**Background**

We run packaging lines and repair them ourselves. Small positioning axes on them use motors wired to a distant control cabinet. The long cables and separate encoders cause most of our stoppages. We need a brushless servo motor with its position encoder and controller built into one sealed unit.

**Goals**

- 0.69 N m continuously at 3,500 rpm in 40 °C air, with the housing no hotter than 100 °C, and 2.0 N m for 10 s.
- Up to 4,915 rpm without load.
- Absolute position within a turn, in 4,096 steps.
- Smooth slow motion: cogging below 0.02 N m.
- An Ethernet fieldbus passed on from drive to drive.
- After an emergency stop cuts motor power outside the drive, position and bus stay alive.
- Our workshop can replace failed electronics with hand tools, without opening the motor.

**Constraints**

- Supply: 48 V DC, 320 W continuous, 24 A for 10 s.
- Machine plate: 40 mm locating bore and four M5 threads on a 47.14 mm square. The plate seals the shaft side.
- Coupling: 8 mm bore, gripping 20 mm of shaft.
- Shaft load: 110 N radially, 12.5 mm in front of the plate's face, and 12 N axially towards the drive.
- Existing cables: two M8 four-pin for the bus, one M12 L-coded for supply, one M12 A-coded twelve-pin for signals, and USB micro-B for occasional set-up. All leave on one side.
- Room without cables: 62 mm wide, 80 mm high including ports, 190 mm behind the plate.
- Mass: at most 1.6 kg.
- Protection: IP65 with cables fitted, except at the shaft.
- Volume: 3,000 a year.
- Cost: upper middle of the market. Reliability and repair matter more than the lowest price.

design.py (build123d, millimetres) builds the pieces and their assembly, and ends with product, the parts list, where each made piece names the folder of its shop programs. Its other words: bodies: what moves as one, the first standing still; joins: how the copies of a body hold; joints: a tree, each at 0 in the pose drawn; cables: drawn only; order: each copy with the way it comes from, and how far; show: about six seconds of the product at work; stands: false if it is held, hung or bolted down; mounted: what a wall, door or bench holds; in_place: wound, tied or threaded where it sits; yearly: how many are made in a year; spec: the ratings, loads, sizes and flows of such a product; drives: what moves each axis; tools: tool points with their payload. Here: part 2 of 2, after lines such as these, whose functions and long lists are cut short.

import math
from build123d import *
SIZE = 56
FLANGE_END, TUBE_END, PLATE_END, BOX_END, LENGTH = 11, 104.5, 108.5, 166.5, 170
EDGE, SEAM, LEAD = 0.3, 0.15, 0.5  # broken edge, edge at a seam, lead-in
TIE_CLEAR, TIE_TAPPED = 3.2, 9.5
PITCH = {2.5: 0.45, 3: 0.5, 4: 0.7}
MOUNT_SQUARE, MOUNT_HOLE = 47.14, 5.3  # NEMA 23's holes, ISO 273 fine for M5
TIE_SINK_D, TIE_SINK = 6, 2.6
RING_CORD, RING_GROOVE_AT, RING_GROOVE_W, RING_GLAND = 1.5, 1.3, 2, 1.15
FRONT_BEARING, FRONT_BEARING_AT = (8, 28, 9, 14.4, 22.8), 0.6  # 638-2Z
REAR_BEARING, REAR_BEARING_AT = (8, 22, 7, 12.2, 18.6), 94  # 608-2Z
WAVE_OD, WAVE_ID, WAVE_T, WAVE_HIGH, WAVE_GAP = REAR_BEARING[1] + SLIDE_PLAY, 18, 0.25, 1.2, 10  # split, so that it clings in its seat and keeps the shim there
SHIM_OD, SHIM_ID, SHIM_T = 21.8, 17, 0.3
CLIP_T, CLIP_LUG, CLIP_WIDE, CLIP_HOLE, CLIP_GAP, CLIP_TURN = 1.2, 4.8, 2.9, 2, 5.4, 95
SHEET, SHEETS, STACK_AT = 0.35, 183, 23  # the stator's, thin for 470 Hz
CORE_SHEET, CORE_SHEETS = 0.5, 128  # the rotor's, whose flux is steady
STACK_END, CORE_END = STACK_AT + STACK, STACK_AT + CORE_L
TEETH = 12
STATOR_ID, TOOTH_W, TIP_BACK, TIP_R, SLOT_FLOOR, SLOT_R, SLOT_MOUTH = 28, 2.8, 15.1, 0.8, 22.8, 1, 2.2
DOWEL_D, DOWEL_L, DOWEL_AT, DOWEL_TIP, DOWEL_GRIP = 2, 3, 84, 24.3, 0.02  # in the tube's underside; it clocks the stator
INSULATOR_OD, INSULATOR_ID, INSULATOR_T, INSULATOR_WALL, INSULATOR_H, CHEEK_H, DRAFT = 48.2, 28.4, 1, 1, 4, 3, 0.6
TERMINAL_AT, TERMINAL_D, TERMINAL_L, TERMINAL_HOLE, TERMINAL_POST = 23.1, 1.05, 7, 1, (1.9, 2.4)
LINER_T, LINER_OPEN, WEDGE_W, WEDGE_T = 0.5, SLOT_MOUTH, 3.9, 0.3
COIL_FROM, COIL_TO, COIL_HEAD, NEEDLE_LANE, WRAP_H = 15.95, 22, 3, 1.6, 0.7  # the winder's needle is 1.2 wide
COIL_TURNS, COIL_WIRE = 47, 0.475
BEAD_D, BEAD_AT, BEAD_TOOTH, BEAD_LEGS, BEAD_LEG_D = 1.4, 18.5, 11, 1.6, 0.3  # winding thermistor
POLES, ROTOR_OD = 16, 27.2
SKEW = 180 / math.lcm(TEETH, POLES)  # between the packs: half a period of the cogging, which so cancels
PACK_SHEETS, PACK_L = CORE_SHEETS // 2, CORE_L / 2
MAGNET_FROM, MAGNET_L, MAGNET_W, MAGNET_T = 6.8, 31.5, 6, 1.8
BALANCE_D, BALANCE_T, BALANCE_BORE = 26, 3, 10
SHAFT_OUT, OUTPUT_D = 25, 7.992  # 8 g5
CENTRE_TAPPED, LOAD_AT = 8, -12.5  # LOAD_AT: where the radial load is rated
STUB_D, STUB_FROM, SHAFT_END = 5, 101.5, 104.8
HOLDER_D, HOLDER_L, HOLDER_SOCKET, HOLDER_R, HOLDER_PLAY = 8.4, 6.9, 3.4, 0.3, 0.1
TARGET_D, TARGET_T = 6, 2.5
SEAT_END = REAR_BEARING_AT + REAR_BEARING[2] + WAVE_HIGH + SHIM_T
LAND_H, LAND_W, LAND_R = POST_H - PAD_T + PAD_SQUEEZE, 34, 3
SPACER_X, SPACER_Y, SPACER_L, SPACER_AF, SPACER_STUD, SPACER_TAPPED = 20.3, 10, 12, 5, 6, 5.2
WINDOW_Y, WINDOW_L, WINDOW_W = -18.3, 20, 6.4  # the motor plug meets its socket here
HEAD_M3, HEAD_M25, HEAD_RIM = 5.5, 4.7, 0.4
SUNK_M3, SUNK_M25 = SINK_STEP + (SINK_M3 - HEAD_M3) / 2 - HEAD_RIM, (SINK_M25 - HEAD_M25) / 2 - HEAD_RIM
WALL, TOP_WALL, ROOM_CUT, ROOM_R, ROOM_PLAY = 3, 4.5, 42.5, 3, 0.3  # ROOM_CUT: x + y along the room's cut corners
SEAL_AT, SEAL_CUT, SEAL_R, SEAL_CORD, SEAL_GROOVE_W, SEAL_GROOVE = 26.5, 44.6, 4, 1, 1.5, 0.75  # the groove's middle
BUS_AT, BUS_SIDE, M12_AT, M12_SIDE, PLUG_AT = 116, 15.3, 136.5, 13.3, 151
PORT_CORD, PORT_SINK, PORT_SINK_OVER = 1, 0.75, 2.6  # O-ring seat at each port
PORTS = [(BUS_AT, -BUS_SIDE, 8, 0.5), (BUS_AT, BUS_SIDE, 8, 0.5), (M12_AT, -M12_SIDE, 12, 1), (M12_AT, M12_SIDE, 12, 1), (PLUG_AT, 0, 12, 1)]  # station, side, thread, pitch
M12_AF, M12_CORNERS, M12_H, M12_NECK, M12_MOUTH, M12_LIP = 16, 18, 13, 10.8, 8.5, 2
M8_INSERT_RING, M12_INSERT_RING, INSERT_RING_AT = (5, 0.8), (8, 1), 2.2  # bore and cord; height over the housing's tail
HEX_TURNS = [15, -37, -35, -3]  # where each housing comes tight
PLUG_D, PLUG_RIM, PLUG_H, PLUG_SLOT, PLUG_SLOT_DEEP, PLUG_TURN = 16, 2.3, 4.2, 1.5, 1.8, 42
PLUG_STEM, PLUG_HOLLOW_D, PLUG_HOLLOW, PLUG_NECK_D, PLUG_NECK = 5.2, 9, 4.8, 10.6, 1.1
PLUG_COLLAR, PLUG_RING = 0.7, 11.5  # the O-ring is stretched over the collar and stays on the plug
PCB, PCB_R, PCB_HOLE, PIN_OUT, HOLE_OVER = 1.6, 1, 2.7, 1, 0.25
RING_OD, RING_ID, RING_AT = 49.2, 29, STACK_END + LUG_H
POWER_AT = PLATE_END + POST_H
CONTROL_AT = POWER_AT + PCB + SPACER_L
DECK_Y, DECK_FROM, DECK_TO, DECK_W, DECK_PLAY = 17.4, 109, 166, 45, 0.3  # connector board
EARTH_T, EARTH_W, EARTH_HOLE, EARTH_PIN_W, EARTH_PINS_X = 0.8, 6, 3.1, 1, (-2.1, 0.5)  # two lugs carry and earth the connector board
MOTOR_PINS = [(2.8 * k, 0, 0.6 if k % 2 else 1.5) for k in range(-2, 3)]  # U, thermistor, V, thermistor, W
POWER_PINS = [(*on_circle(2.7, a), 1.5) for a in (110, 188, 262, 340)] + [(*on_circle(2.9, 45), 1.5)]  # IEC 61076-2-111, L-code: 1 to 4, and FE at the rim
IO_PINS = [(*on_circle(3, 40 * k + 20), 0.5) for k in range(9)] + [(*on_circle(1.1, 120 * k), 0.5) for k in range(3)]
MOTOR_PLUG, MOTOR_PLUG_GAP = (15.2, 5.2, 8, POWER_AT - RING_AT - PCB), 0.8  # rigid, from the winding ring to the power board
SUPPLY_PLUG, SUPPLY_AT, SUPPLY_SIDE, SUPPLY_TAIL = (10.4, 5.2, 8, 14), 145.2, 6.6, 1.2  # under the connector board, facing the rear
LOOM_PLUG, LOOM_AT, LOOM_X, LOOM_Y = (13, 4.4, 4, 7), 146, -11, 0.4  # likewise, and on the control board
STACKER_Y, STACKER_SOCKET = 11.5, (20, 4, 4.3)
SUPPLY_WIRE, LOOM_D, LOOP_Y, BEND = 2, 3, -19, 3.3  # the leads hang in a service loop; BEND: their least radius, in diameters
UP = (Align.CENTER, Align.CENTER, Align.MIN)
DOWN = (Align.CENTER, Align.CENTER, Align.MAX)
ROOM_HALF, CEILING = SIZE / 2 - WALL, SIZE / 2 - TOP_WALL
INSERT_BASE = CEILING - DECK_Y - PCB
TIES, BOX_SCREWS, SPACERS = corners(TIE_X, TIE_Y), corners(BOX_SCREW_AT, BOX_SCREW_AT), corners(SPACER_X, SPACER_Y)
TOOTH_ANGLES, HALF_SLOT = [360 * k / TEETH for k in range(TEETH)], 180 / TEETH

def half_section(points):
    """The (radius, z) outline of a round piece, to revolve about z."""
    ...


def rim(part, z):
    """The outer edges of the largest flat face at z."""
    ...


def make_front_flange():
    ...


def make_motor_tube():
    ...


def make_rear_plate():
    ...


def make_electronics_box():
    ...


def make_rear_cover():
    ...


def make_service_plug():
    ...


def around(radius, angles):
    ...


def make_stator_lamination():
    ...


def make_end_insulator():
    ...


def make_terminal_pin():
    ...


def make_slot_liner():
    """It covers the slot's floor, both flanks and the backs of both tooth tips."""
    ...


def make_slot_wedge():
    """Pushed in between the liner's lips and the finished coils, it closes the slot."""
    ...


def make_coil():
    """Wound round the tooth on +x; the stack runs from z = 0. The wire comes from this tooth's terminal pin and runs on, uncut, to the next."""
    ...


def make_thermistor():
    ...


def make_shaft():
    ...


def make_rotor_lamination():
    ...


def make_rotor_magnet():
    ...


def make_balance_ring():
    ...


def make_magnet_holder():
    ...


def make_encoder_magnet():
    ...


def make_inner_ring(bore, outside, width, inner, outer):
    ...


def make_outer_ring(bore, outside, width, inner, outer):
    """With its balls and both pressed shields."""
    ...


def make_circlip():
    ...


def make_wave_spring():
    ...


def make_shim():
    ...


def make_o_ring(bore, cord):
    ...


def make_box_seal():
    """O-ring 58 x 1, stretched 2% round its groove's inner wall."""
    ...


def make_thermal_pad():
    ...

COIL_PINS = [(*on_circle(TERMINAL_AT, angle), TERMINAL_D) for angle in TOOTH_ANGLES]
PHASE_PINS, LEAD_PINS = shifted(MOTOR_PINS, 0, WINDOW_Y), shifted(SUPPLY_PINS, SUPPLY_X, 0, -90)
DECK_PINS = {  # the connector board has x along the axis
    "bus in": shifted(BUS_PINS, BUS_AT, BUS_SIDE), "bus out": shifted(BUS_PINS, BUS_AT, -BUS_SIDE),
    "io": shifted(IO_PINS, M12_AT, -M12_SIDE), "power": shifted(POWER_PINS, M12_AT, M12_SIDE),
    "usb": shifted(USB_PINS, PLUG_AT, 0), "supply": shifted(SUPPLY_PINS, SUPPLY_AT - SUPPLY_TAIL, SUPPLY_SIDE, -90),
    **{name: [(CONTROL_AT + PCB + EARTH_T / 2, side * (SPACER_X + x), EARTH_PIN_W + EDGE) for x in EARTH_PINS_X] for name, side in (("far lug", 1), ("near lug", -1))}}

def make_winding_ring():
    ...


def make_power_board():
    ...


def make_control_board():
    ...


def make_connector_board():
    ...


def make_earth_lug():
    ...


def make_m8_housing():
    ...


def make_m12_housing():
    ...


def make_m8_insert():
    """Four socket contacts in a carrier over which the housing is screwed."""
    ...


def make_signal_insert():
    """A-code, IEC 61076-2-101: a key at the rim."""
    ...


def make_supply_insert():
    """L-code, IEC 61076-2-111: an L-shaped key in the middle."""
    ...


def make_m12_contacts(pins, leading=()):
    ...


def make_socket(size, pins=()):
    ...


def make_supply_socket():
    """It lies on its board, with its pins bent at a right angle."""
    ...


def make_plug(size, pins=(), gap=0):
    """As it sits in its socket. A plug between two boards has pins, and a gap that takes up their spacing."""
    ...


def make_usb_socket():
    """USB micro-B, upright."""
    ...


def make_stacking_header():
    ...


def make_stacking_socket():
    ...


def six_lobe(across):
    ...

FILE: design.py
def make_cheese_screw(d, length, head, high, recess):
    """ISO 14580; the origin is under the head."""
    with BuildPart() as screw:
        revolve(half_section([(0, -length), (d / 2 - EDGE, -length), (d / 2, EDGE - length), (d / 2, 0), (head / 2, 0), (head / 2, high - EDGE), (head / 2 - EDGE, high), (0, high)]), Axis.Z)
        extrude(six_lobe(recess).moved(Pos(0, 0, high)), -high / 2, mode=Mode.SUBTRACT)
    return screw.part


def make_countersunk_screw(d, length, head, recess):
    """ISO 14581; the origin is on the head's top."""
    with BuildPart() as screw:
        revolve(half_section([(0, -length), (d / 2 - EDGE, -length), (d / 2, EDGE - length), (d / 2, (d - head) / 2 - HEAD_RIM), (head / 2, -HEAD_RIM), (head / 2, 0), (0, 0)]), Axis.Z)
        extrude(six_lobe(recess), -0.35 * d, mode=Mode.SUBTRACT)
    return screw.part


def make_dowel():
    with BuildPart() as dowel:
        Cylinder(DOWEL_D / 2, DOWEL_L, align=UP)
        chamfer(dowel.edges().filter_by(GeomType.CIRCLE), 0.2)
    return dowel.part


def make_spacer():
    with BuildPart() as spacer:
        with BuildSketch():
            RegularPolygon(SPACER_AF / 2, 6, major_radius=False)
        extrude(amount=SPACER_L)
        Cylinder(2.5 / 2, SPACER_STUD, align=DOWN)
        chamfer(rim(spacer, -SPACER_STUD), EDGE)
        with Locations((0, 0, SPACER_L)):
            Hole(2.5 / 2, SPACER_STUD)
    return spacer.part


# Places in the product: the axis runs along +x, the mounting face is x = 0

TOP = SIZE
DECK_TOP = SIZE / 2 + DECK_Y + PCB
FORWARD = Rot(0, 180, 0)


def at(station, x=0, y=0, turn=0):
    return Plane((station, x, SIZE / 2 + y), x_dir=(0, 1, 0), z_dir=(1, 0, 0)).location * Rot(0, 0, turn)


def under_deck(station, side, size):
    return at(station, side, DECK_Y - size[1] / 2, 180)


if __name__ == "__main__":
    stator_lamination, rotor_lamination, rotor_magnet = make_stator_lamination(), make_rotor_lamination(), make_rotor_magnet()
    insulator, terminal, liner, wedge, coil = make_end_insulator(), make_terminal_pin(), make_slot_liner(), make_slot_wedge(), make_coil()
    balance_ring, earth_lug = make_balance_ring(), make_earth_lug()
    m8_insert_seal, m12_insert_seal = make_o_ring(*M8_INSERT_RING), make_o_ring(*M12_INSERT_RING)
    box_seal, m8_seal, m12_seal = make_box_seal(), make_o_ring(8, PORT_CORD), make_o_ring(12, PORT_CORD)
    m8_housing, m12_housing, m8_insert = make_m8_housing(), make_m12_housing(), make_m8_insert()
    loom_socket, loom_plug, spacer = make_socket(LOOM_PLUG), make_plug(LOOM_PLUG), make_spacer()
    flange_screw, board_screw = make_cheese_screw(3, 16, HEAD_M3, 2.4, 2.8), make_cheese_screw(2.5, 6, 4.5, 1.85, 2.4)
    plate_screw, box_screw = make_countersunk_screw(3, 10, HEAD_M3, 2.8), make_countersunk_screw(2.5, 10, HEAD_M25, 2.4)
    ring_middle, insert_rings = RING_GROOVE_AT + RING_GROOVE_W / 2, DECK_TOP + INSERT_BASE + INSERT_RING_AT
    packs, pockets = (at(STACK_AT), at(CORE_END) * FORWARD), around(MAGNET_FROM + MAGNET_W / 2, [SKEW / 2 + 360 * k / POLES for k in range(POLES)])
    assembly = Compound(children=[
        at(0) * make_front_flange(),  # Front flange-1
        at(FLANGE_END) * make_motor_tube(),  # Motor tube-1
        at(TUBE_END) * make_rear_plate(),  # Rear plate-1
        at(PLATE_END) * make_electronics_box(),  # Electronics box-1
        at(BOX_END) * make_rear_cover(),  # Rear cover-1
        Pos(PLUG_AT, 0, TOP) * Rot(0, 0, PLUG_TURN) * make_service_plug(),  # Service plug-1
        *[at(STACK_AT + k * SHEET) * stator_lamination for k in range(SHEETS)],  # Stator lamination
        at(STACK_AT) * FORWARD * insulator,  # End insulator-1
        at(STACK_END) * insulator,  # End insulator-2
        *[at(STACK_END + INSULATOR_T, x, y) * terminal for x, y, _ in COIL_PINS],  # Terminal pin
        *[at(STACK_AT - INSULATOR_T, turn=angle + HALF_SLOT) * liner for angle in TOOTH_ANGLES],  # Slot liner
        *[at(STACK_AT - INSULATOR_T, turn=angle + HALF_SLOT) * Plane.YZ.offset(TIP_BACK + LINER_T).location * wedge for angle in TOOTH_ANGLES],  # Slot wedge
        *[at(STACK_AT, turn=angle) * coil for angle in TOOTH_ANGLES],  # Coil
        at(STACK_END + INSULATOR_T + COIL_HEAD, turn=TOOTH_ANGLES[BEAD_TOOTH]) * Pos(BEAD_AT, 0) * make_thermistor(),  # Winding thermistor-1
        at(RING_AT) * make_winding_ring(),  # Winding ring-1
        at(DOWEL_AT) * Plane.XZ.offset(DOWEL_TIP).location * make_dowel(),  # Stator dowel-1
        at(0) * make_shaft(),  # Shaft-1
        *[pack * Pos(0, 0, k * CORE_SHEET) * rotor_lamination for pack in packs for k in range(PACK_SHEETS)],  # Rotor lamination
        *[pack * pocket * Pos(0, 0, (PACK_L - MAGNET_L) / 2) * rotor_magnet for pack in packs for pocket in pockets],  # Rotor magnet
        *[at(station) * balance_ring for station in (STACK_AT - BALANCE_T, CORE_END)],  # Balance ring
        at(STUB_FROM) * make_magnet_holder(),  # Magnet holder-1
        at(STUB_FROM + HOLDER_L - TARGET_T) * make_encoder_magnet(),  # Encoder magnet-1
        at(FRONT_BEARING_AT) * make_inner_ring(*FRONT_BEARING),  # Front bearing inner ring-1
        at(FRONT_BEARING_AT) * make_outer_ring(*FRONT_BEARING),  # Front bearing outer ring-1
        at(REAR_BEARING_AT) * make_inner_ring(*REAR_BEARING),  # Rear bearing inner ring-1
        at(REAR_BEARING_AT) * make_outer_ring(*REAR_BEARING),  # Rear bearing outer ring-1
        at(FRONT_BEARING_AT - CLIP_T, turn=CLIP_TURN) * make_circlip(),  # Circlip-1
        at(SEAT_END - SHIM_T - WAVE_HIGH) * make_wave_spring(),  # Wave spring-1
        at(SEAT_END - SHIM_T) * make_shim(),  # Shim-1
        at(FLANGE_END + ring_middle) * make_o_ring(46, RING_CORD),  # Flange seal-1
        at(TUBE_END - ring_middle) * make_o_ring(47, RING_CORD),  # Plate seal-1
        *[at(station) * box_seal for station in (PLATE_END + SEAL_GROOVE / 2, BOX_END - SEAL_GROOVE / 2)],  # Box seal
        *[Pos(station, side, TOP - PORT_SINK / 2) * m8_seal for station, side, _, _ in PORTS[:2]],  # M8 seal
        *[Pos(station, side, TOP - PORT_SINK / 2) * m12_seal for station, side, _, _ in PORTS[2:4]],  # M12 seal
        Pos(PLUG_AT, 0, TOP - PORT_SINK / 2) * make_o_ring(PLUG_RING, PORT_CORD),  # Plug seal-1
        *[Pos(station, side, insert_rings) * m8_insert_seal for station, side, _, _ in PORTS[:2]],  # M8 insert seal
        *[Pos(station, side, insert_rings) * m12_insert_seal for station, side, _, _ in PORTS[2:4]],  # M12 insert seal
        at(PLATE_END + LAND_H) * make_thermal_pad(),  # Thermal pad-1
        at(POWER_AT) * make_power_board(),  # Power board-1
        at(CONTROL_AT) * make_control_board(),  # Control board-1
        Pos(0, 0, DECK_TOP - PCB) * make_connector_board(),  # Connector board-1
        at(CONTROL_AT + PCB, SPACER_X, SPACER_Y) * earth_lug,  # Earth lug-1
        at(CONTROL_AT + PCB + EARTH_T, -SPACER_X, SPACER_Y) * FORWARD * earth_lug,  # Earth lug-2
        at(POWER_AT, 0, WINDOW_Y) * FORWARD * make_socket(MOTOR_PLUG, MOTOR_PINS),  # Motor socket-1
        at(POWER_AT, 0, WINDOW_Y) * FORWARD * make_plug(MOTOR_PLUG, MOTOR_PINS, MOTOR_PLUG_GAP),  # Motor plug-1
        at(POWER_AT + PCB, 0, STACKER_Y) * make_stacking_header(),  # Stacking header-1
        at(CONTROL_AT, 0, STACKER_Y) * FORWARD * make_stacking_socket(),  # Stacking socket-1
        at(CONTROL_AT + PCB, LOOM_X, LOOM_Y) * loom_socket,  # Loom socket-1
        under_deck(LOOM_AT, LOOM_X, LOOM_PLUG) * loom_socket,  # Loom socket-2
        at(CONTROL_AT + PCB, LOOM_X, LOOM_Y) * loom_plug,  # Loom plug-1
        under_deck(LOOM_AT, LOOM_X, LOOM_PLUG) * loom_plug,  # Loom plug-2
        under_deck(SUPPLY_AT, SUPPLY_SIDE, SUPPLY_PLUG) * make_supply_socket(),  # Supply socket-1
        under_deck(SUPPLY_AT, SUPPLY_SIDE, SUPPLY_PLUG) * make_plug(SUPPLY_PLUG),  # Supply plug-1
        Pos(PLUG_AT, 0, DECK_TOP) * make_usb_socket(),  # USB socket-1
        *[Pos(port[0], port[1], TOP) * Rot(0, 0, turn) * m8_housing for port, turn in zip(PORTS[:2], HEX_TURNS[:2])],  # M8 housing
        *[Pos(port[0], port[1], TOP) * Rot(0, 0, turn) * m12_housing for port, turn in zip(PORTS[2:], HEX_TURNS[2:])],  # M12 housing
        *[Pos(station, side, DECK_TOP) * m8_insert for station, side, _, _ in PORTS[:2]],  # Bus insert
        Pos(M12_AT, -M12_SIDE, DECK_TOP) * make_signal_insert(),  # Signal insert-1
        Pos(M12_AT, -M12_SIDE, DECK_TOP) * make_m12_contacts(IO_PINS),  # Signal contacts-1
        Pos(M12_AT, M12_SIDE, DECK_TOP) * make_supply_insert(),  # Supply insert-1
        Pos(M12_AT, M12_SIDE, DECK_TOP) * make_m12_contacts(POWER_PINS, POWER_PINS[-1:]),  # Supply contacts-1
        *[at(POWER_AT + PCB, x, y) * spacer for x, y in SPACERS],  # Spacer
        *[at(TIE_SINK, x, y) * FORWARD * flange_screw for x, y in TIES],  # Flange screw
        *[at(PLATE_END - SUNK_M3, x, y) * plate_screw for x, y in TIES],  # Plate screw
        *[at(TUBE_END + SUNK_M25, x, y) * FORWARD * box_screw for x, y in BOX_SCREWS],  # Box screw
        *[at(LENGTH - SUNK_M25, x, y) * box_screw for x, y in BOX_SCREWS],  # Box screw
        *[at(CONTROL_AT + PCB + (EARTH_T if y > 0 else 0), x, y) * board_screw for x, y in SPACERS],  # Board screw
    ])


def copies(name, count, first=1):
    return [f"{name}-{k}" for k in range(first, first + count)]


def made(folder, material, finish, **more):
    return {"folder": folder, "material": material, "finish": finish, **more}


def bought(name, material, finish, grams, *threads, **more):
    return {"bought": name, "material": material, "finish": finish, "grams": grams, **({"threads": list(threads)} if threads else {}), **more}


def thread(male, d, z0, z1, pitch=None, x=0, y=0):
    return {"male": male, "d": d, "pitch": pitch or PITCH[d], "from": [x, y, z0], "to": [x, y, z1]}


def put(names, way, travel):
    return {"put": [names] if isinstance(names, str) else names, "from": way, "travel": travel}


def point(station, x, y):
    return [station, x, SIZE / 2 + y]


def service_loop(d, colour, start, straight, station, side, size):
    """From a board, straight up to a station, down in a loop, then up and forward into a plug under the connector board.

    With its loop drawn out, the lead lets the plug stand outside the box's open rear."""
    bend, mouth, high = BEND * d, station + size[3], DECK_Y - size[1] / 2
    first, x, y = start
    way = [(start, REAR), *[((straight, x, y), REAR)] * (straight > first), ((mouth, side, LOOP_Y), REAR), ((mouth + bend, side, LOOP_Y + bend), ABOVE),
           ((mouth + bend, side, high - bend), ABOVE), ((mouth, side, high), FRONT)]
    return {"d": d, "finish": f"{colour} plastic", "through": [["frame", point(*place), heading] for place, heading in way]}


FRONT, REAR, ABOVE, BELOW = [-1, 0, 0], [1, 0, 0], [0, 0, 1], [0, 0, -1]
STATOR, ROTOR = copies("Stator lamination", SHEETS), copies("Rotor lamination", CORE_SHEETS)
COILS, LINERS, MAGNETS = copies("Coil", TEETH), copies("Slot liner", TEETH), copies("Rotor magnet", 2 * POLES)
TERMINALS, WEDGES, LUGS = copies("Terminal pin", TEETH), copies("Slot wedge", TEETH), copies("Earth lug", 2)
PACKS = {"front pack": (ROTOR[:PACK_SHEETS], MAGNETS[:POLES], REAR), "rear pack": (ROTOR[PACK_SHEETS:], MAGNETS[POLES:], FRONT)}
FRONT_RINGS, REAR_RINGS = ["Front bearing inner ring-1", "Front bearing outer ring-1"], ["Rear bearing inner ring-1", "Rear bearing outer ring-1"]
BLACK = "black anodised"  # tube and box then get the hot-surface sign by laser, on both sides

product = {
    "name": "Integrated brushless servo drive 56 L, 48 V",
    "yearly": 3000,
    "pieces": {
        "Front flange": made("front_flange", "aluminium 6061-T6", "aluminium"),
        "Motor tube": made("motor_tube", "aluminium 6063-T6", BLACK, threads=[
            thread(False, 3, z, z + way * TIE_TAPPED, x=x, y=y) for z, way in ((0, 1), (TUBE_END - FLANGE_END, -1)) for x, y in TIES]),
        "Rear plate": made("rear_plate", "aluminium 6061-T6", BLACK),
        "Electronics box": made("electronics_box", "aluminium 6063-T6", BLACK, threads=[
            {"male": False, "d": d, "pitch": pitch, "from": [side, SIZE / 2 - PORT_SINK, station - PLATE_END], "to": [side, CEILING, station - PLATE_END]} for station, side, d, pitch in PORTS]),
        "Rear cover": made("rear_cover", "aluminium 6061-T6", BLACK),
        "Service plug": made("service_plug", "brass C360", "nickel", threads=[thread(True, 12, -PLUG_COLLAR - PLUG_NECK, -PLUG_STEM, 1)]),
        "Stator lamination": made("stator_lamination", "electrical steel M270-35A", "steel"),
        "End insulator": made("end_insulator", "PPS-GF40", "beige plastic"),
        "Terminal pin": bought(f"knurled solder pin {TERMINAL_D} x {TERMINAL_L}, tinned brass", "brass", "tin", 0.05),
        "Slot liner": made("slot_liner", "PPSU", "white plastic"),
        "Slot wedge": made("slot_wedge", "card", "white"),  # aramid insulating board, class 180
        "Coil": bought(f"enamelled copper wire {COIL_WIRE}, grade 1, class 180, 7.1 m for {COIL_TURNS} turns", "copper", "copper", 11.3),
        "Winding thermistor": bought("NTC thermistor 10 k, epoxy bead with two leads", "epoxy", "black plastic", 0.05),
        "Winding ring": made("winding_ring", "FR4", "green"),
        "Stator dowel": bought(f"dowel pin {DOWEL_D} m6 x {DOWEL_L}", "stainless steel", "stainless steel", 0.07),
        "Shaft": made("shaft", "stainless steel 420", "stainless steel"),
        "Rotor lamination": made("rotor_lamination", "electrical steel M400-50A", "steel"),
        "Rotor magnet": bought(f"neodymium block magnet N42SH {MAGNET_L} x {MAGNET_W} x {MAGNET_T}, thickness ground +0/-0.04", "neodymium", "nickel", 2.55),
        "Balance ring": made("balance_ring", "brass C360", "brass"),
        "Magnet holder": made("magnet_holder", "PBT-GF30", "black plastic"),
        "Encoder magnet": {"bought": "MAGNET 6x2.5"},  # magnetised across its diameter
        "Front bearing inner ring": bought("ball bearing 638-2Z, 8 x 28 x 9", "bearing steel", "bright steel", 7),
        "Front bearing outer ring": bought("ball bearing 638-2Z, 8 x 28 x 9", "bearing steel", "bright steel", 22),
        "Rear bearing inner ring": bought("ball bearing 608-2Z, 8 x 22 x 7", "bearing steel", "bright steel", 3),
        "Rear bearing outer ring": bought("ball bearing 608-2Z, 8 x 22 x 7", "bearing steel", "bright steel", 9),
        "Circlip": bought("bore circlip DIN 472 28 x 1.2, groove 29.4 x 1.3", "spring steel", "blackened spring steel", 1.8),
        "Wave spring": bought("split wave spring for bearing 608, clings in a 22 bore, 22.6 across when free, 0.25 thick, free height 1.8, 15 N at 1.2", "spring steel", "bright steel", 0.24, flexible=True),
        "Shim": bought("bearing shim ring 17 x 21.8 x 0.3, steel", "spring steel", "bright steel", 0.34),
        "Flange seal": {"bought": "ORING 46x1.5", "material": "rubber NBR"},
        "Plate seal": {"bought": "ORING 47x1.5", "material": "rubber NBR"},
        "Box seal": bought("O-ring 58 x 1, NBR, stretched into an eight-sided groove", "rubber NBR", "black rubber", 0.2),
        "M8 seal": {"bought": "ORING 8x1", "material": "rubber NBR"},
        "M12 seal": {"bought": "ORING 12x1", "material": "rubber NBR"},
        "Plug seal": {"bought": f"ORING {PLUG_RING}x{PORT_CORD}", "material": "rubber NBR"},
        "M8 insert seal": {"bought": "ORING {}x{}".format(*M8_INSERT_RING), "material": "rubber NBR"},
        "M12 insert seal": {"bought": "ORING {}x{}".format(*M12_INSERT_RING), "material": "rubber NBR"},
        "Thermal pad": made("thermal_pad", "silicone", "light blue rubber"),  # ceramic-filled gap pad, 3 W/m K
        "Power board": made("power_board", "FR4", "green"),
        "Control board": made("control_board", "FR4", "green"),
        "Connector board": made("connector_board", "FR4", "green"),
        "Earth lug": made("earth_lug", "brass C260", "tin"),
        "Motor socket": bought("blind-mate board socket, keyed, floating 0.5, 3 contacts 15 A (30 A peak) and 2 signal contacts", "PA46", "black plastic", 1.6),
        "Motor plug": bought("blind-mate board plug, keyed, 3 contacts 15 A (30 A peak) and 2 signal contacts, 150 C", "PA46", "black plastic", 2.6),
        "Stacking header": bought(f"board stacking header 2x10, 2 mm pitch, {SPACER_L} mm", "brass, gold plated", "gold", 1.2),
        "Stacking socket": bought("board socket 2x10, 2 mm pitch, 4.3 mm high", "PA66", "black plastic", 0.7),
        "Loom socket": bought("board socket 2x10, 1 mm pitch, keyed, 1 A", "PA66", "beige plastic", 0.4),
        "Loom plug": bought("crimp plug 2x10, 1 mm pitch, keyed, 1 A", "PA66", "white plastic", 0.3),
        "Supply socket": bought("right-angle board socket XT30, 2 contacts 15 A (30 A peak)", "PA66", "yellow plastic", 1),
        "Supply plug": bought("cable plug XT30, 2 contacts 15 A (30 A peak)", "PA66", "yellow plastic", 1.2),
        "USB socket": bought("USB micro-B board socket, upright, 8 high", "stainless steel", "bright steel", 0.4),
        "M8 housing": bought("M8 port housing for a female insert, screw-in M8 x 0.5, IP67", "brass, nickel plated", "nickel", 3.6, thread(True, 8, 0, -TOP_WALL, 0.5)),
        "M12 housing": bought("M12 port housing for a male insert, screw-in M12 x 1, IP67", "brass, nickel plated", "nickel", 9.5, thread(True, 12, 0, -TOP_WALL, 1)),
        "Bus insert": bought("M8 A-coded female board insert, 4 pins, 30 V, 3 A", "PA66", "black plastic", 1.1),
        "Signal insert": bought("M12 A-coded male board insert, 12 pins, 30 V, 1.5 A", "PA66", "black plastic", 1.1),
        "Signal contacts": bought("M12 A-coded male board insert, 12 pins, 30 V, 1.5 A", "brass, gold plated", "gold", 0.5),
        "Supply insert": bought("M12 L-coded male board insert, 4 pins and FE, 63 V, 16 A", "PA66", "black plastic", 1),
        "Supply contacts": bought("M12 L-coded male board insert, 4 pins and FE, 63 V, 16 A", "brass, gold plated", "gold", 1.7),
        "Spacer": bought(f"male-female hexagon standoff M2.5 x {SPACER_L} + {SPACER_STUD}, 5 across flats, brass, with locking patch", "brass", "brass", 2.2,
                         thread(True, 2.5, 0, -SPACER_STUD), thread(False, 2.5, SPACER_L, SPACER_L - SPACER_STUD)),
        "Flange screw": bought("hexalobular cheese head screw ISO 14580 M3 x 16, T10, with locking patch", "steel", "zinc steel", 1.1, thread(True, 3, 0, -16)),
        "Plate screw": bought("hexalobular countersunk screw ISO 14581 M3 x 10, T10, with locking patch", "steel", "zinc steel", 0.6, thread(True, 3, -1.65, -10)),
        "Box screw": bought("hexalobular countersunk screw ISO 14581 M2.5 x 10, T8, with locking patch", "stainless steel", "stainless steel", 0.4, thread(True, 2.5, -1.5, -10)),
        "Board screw": bought("hexalobular cheese head screw ISO 14580 M2.5 x 6, T8, with locking patch", "steel", "zinc steel", 0.4, thread(True, 2.5, 0, -6)),
    },
    "bodies": {"frame": [], "rotor": ["Shaft-1", *ROTOR, *MAGNETS, *copies("Balance ring", 2), "Magnet holder-1", "Encoder magnet-1", FRONT_RINGS[0], REAR_RINGS[0]]},
    "joins": [
        *[[a, b, "glue"] for stack in (STATOR, *(sheets for sheets, _, _ in PACKS.values())) for a, b in zip(stack, stack[1:])],  # bonding varnish, baked on a mandrel with a blade in each pocket
        *[[sheet, "Motor tube-1", "press"] for sheet in STATOR],  # shrunk in with a film of epoxy, the tube warmed to 180 C
        ["Stator dowel-1", "Motor tube-1", "press"],  # with sealant
        ["End insulator-1", STATOR[0], "glue"], ["End insulator-2", STATOR[-1], "glue"],
        *[[name, insulator, "glue"] for name in COILS for insulator in copies("End insulator", 2)],  # impregnating resin
        *[[name, coil, "glue"] for name, coil in zip(LINERS, COILS)], *[[name, liner, "glue"] for name, liner in zip(WEDGES, LINERS)],
        *[[name, "End insulator-2", "press"] for name in TERMINALS],
        *[[name, TERMINALS[(k + step) % TEETH], "solder"] for k, name in enumerate(COILS) for step in (0, 1)],  # the wraps are dipped
        *[[name, "Winding ring-1", "solder"] for name in (*TERMINALS, "Winding thermistor-1", "Motor plug-1")],
        ["Winding thermistor-1", COILS[BEAD_TOOTH], "glue"],
        *[[name, "Shaft-1", "glue"] for name in (*ROTOR, *copies("Balance ring", 2))],  # retaining compound; the sheets' keys carry the torque
        *[[name, sheets[PACK_SHEETS // 2], "glue"] for sheets, magnets, _ in PACKS.values() for name in magnets],  # each is glued to every sheet of its pocket
        *[[name, "Shaft-1", "press"] for name in (FRONT_RINGS[0], REAR_RINGS[0])],
        ["Magnet holder-1", "Shaft-1", "glue"], ["Encoder magnet-1", "Magnet holder-1", "glue"],
        [FRONT_RINGS[1], "Front flange-1", "glue"],  # retaining compound
        *[[name, "Rear plate-1", "glue"] for name in copies("Plate screw", 4)],  # sealant in the countersinks, which lead past the spigot's O-ring
        ["Thermal pad-1", "Rear plate-1", "glue"],  # self-adhesive
        ["Circlip-1", "Front flange-1", "snap"],  # closed with pliers, it springs into its groove
        ["Motor socket-1", "Power board-1", "solder"], ["Stacking header-1", "Power board-1", "solder"],
        ["Stacking socket-1", "Control board-1", "solder"], ["Loom socket-1", "Control board-1", "solder"],
        *[[name, "Connector board-1", "solder"] for name in ("Loom socket-2", "Supply socket-1", "USB socket-1", "Bus insert-1", "Bus insert-2", "Signal contacts-1", "Supply contacts-1", *LUGS)],
        # plugs are held by their contacts' grip and a detent
        ["Motor plug-1", "Motor socket-1", "press"], ["Supply plug-1", "Supply socket-1", "press"], ["Loom plug-1", "Loom socket-1", "press"], ["Loom plug-2", "Loom socket-2", "press"],
    ],
    "joints": [{"name": "shaft", "type": "hinge", "on": "frame", "moves": "rotor", "at": point(0, 0, 0), "axis": REAR}],
    "drives": [{"joint": "shaft", "by": [COILS[0], MAGNETS[0]], "rated": 0.69, "peak": 2.0, "speed": 3500 * 6, "brake": False}],  # at rated torque; 4915 rpm without load
    "tools": [{"on": "Shaft-1", "at": point(LOAD_AT, 0, 0), "payload_kg": 11}],
    # Rails
    #   Motor supply, 48 V, 6.7 A (for 10 s at most 16 A, capped by the controller): M12 supply port, 15 A time-lag fuse, a transistor in the return against swapped poles, supply plug, two 1.5 mm2 leads, power board.
    #     Its suppressor clamps at 87 V at most; everything on this rail stands 100 V.
    #   Logic supply, 12 to 48 V, 0.15 A: the same port, 1 A fuse, loom, stacking header. Diodes block swapped poles and let the motor supply stand in for it.
    #     Both supplies share one return, on two of the port's pins.
    #   12 V, 1 A: a 100 V converter on the power board, for the gate driver and that board's 3.3 V converter.
    #   3.3 V, twice: 0.6 A on the power board for the processor and the sensors, 1 A from a 100 V converter on the connector board for the bus and the inputs.
    #   1.2 V, 0.07 A and 2.5 V, 0.09 A: two linear regulators on the connector board's 3.3 V, for the bus controller's core and its magnetics.
    #   Output supply, 12 to 30 V, 0.5 A: M12 signal port, 1.5 A time-lag fuse, suppressor, two short-proof high-side switches.
    #   Earth: the supply port's FE pin, two earth lugs, board screws, spacers, the housing's bare threads, stator and port shells.
    # Loads and signals
    #   Motor, 7.6 A rms (22 A for 10 s): six 100 V, 4 milliohm transistors and a DRV8353S on the power board, motor socket and plug, winding ring.
    #   Winding thermistor: winding ring, motor plug, stacking header, processor.
    #   Encoder and bridge thermistor: on the power board, stacking header, processor.
    #   Enable, quick stop and both limit switches: M12 signal port, four inputs on the connector board, loom, processor.
    #   Emergency stop: the machine's contactor cuts the motor supply while the logic supply stays. This version has no brake and no fan.
    #   Braking: once the link reaches 58 V, the bridge feeds nothing back and brakes into the winding. A heavy load wants a shunt regulator at the machine's supply.
    "cables": [
        *[service_loop(SUPPLY_WIRE, colour, (POWER_AT + PCB, x, y), CONTROL_AT + 2 * PCB, SUPPLY_AT, side, SUPPLY_PLUG)
          for colour, (x, y, _), (_, side, _) in zip(("red", "black"), LEAD_PINS, DECK_PINS["supply"])],
        service_loop(LOOM_D, "grey", (CONTROL_AT + PCB + LOOM_PLUG[3], LOOM_X, LOOM_Y), 0, LOOM_AT, LOOM_X, LOOM_PLUG),
    ],
    "order": [
        {"group": "winding ring", "steps": [{"put": ["Winding ring-1"]}, put("Winding thermistor-1", FRONT, 10), put("Motor plug-1", REAR, 10)]},
        {"group": "stator", "steps": [
            {"put": STATOR[:1]}, *[put(sheet, REAR, 5) for sheet in STATOR[1:]],
            put("End insulator-1", FRONT, 10), put("End insulator-2", REAR, 10), put(TERMINALS, REAR, 10), put(LINERS, REAR, 80),
            *[{"put": [name], "in_place": "wound"} for name in COILS],
            put(WEDGES, REAR, 80), put("@winding ring", REAR, 10)]},
        # The magnets are magnetised through their thickness, and like poles face each other. Every magnet of the rear pack goes in the other way round
        # than the front pack's in the same pocket, so that north stands behind north once the rear pack is turned over.
        *[{"group": name, "steps": [{"put": sheets[:1]}, *[put(sheet, way, 5) for sheet in sheets[1:]], put(magnets, way, 40)]} for name, (sheets, magnets, way) in PACKS.items()],
        {"group": "rotor", "steps": [
            {"put": ["Shaft-1"]}, put("Balance ring-1", FRONT, 50), *[put(f"@{name}", REAR, 85) for name in PACKS], put("Balance ring-2", REAR, 20), put(REAR_RINGS, REAR, 15)]},
        {"group": "front", "steps": [
            {"put": ["Front flange-1"]}, put(FRONT_RINGS, FRONT, 15), put("Circlip-1", FRONT, 10), put("Flange seal-1", REAR, 10), put("@rotor", REAR, 45)]},
        {"group": "plate", "steps": [
            {"put": ["Rear plate-1"]}, put("Shim-1", FRONT, 15), put("Wave spring-1", FRONT, 15), put("Plate seal-1", FRONT, 15)]},
        {"group": "power board", "steps": [{"put": ["Power board-1"]}, put("Motor socket-1", FRONT, 10), put("Stacking header-1", REAR, 10)]},
        {"group": "control board", "steps": [{"put": ["Control board-1"]}, put("Stacking socket-1", FRONT, 10), put("Loom socket-1", REAR, 10)]},

        {"group": "connector board", "steps": [  # inserts and lugs are soldered in a jig
            {"put": ["Connector board-1"]}, put(["Loom socket-2", "Supply socket-1", *LUGS], BELOW, 10), put(["Bus insert-1", "Bus insert-2", "USB socket-1"], ABOVE, 10),
            put(["Signal insert-1", "Signal contacts-1"], ABOVE, 10), put(["Supply insert-1", "Supply contacts-1"], ABOVE, 10),
            put(copies("M8 insert seal", 2) + copies("M12 insert seal", 2), ABOVE, 20)]},
        {"group": "box", "steps": [
            {"put": ["Electronics box-1"]}, {"put": ["@connector board"], "path": [[0, 0, -17], [65, 0, 0]]},
            put(copies("M8 seal", 2) + copies("M12 seal", 2), ABOVE, 20),
            *[put(name, ABOVE, 20) for name in copies("M8 housing", 2) + copies("M12 housing", 2)],  # with thread locker, so that a cable's nut can't undo them
            put("Box seal-1", FRONT, 10), put("Box seal-2", REAR, 10)]},
        {"group": "service plug", "steps": [{"put": ["Service plug-1"]}, put("Plug seal-1", BELOW, 10)]},
        {"put": ["Motor tube-1"]}, put("Stator dowel-1", BELOW, 10), put("@stator", REAR, 95),
        put("@front", FRONT, 105), put(copies("Flange screw", 4), FRONT, 25),  # a mandrel in the rear centre hole keeps the rotor off the teeth
        put("Magnet holder-1", REAR, 10), put("Encoder magnet-1", REAR, 10), put("@plate", REAR, 20), put(copies("Plate screw", 4), REAR, 15),
        put("Thermal pad-1", REAR, 10), put("@power board", REAR, 15), put(copies("Spacer", 4), REAR, 20),
        put("@control board", REAR, 10), put(copies("Board screw", 2, 3), REAR, 10), put("Loom plug-1", REAR, 10),
        put("@box", REAR, 45), *[{"put": [name], "path": [[-12, 0, 0], [0, x / 2, y / 2]]} for name, (x, y) in zip(copies("Box screw", 4), BOX_SCREWS)],
        put(copies("Board screw", 2), REAR, 50), put(["Supply plug-1", "Loom plug-2"], REAR, 22),
        put("Rear cover-1", REAR, 10), put(copies("Box screw", 4, 5), REAR, 15), put("@service plug", ABOVE, 10),
    ],
    "show": [{"move": {"shaft": 90}, "seconds": 1}, {"move": {"shaft": -180}, "seconds": 1.5}, {"move": {"shaft": 1440}, "seconds": 3.5, "steady": True}],
    "stands": False, "mounted": ["Front flange-1"],
    "spec": {"size": [LENGTH + SHAFT_OUT, SIZE, SIZE + M12_H], "grams": 1445, "volts": 48, "watts": 320,
             "ip": 65,  # with all four cables screwed on, and except at the shaft, which the machine seals
             "mates": [["Front flange-1", f"holes {MOUNT_SQUARE}"]],  # NEMA 23's holes; pilot and shaft are larger than NEMA's
             "loads": [{"on": "Shaft-1", "newtons": 110, "way": [0, 0, -1], "at": point(LOAD_AT, 0, 0)}, {"on": "Shaft-1", "newtons": 12, "way": REAR, "at": point(-SHAFT_OUT, 0, 0)},
                       {"joint": "shaft", "newton_metres": 2}]},
}
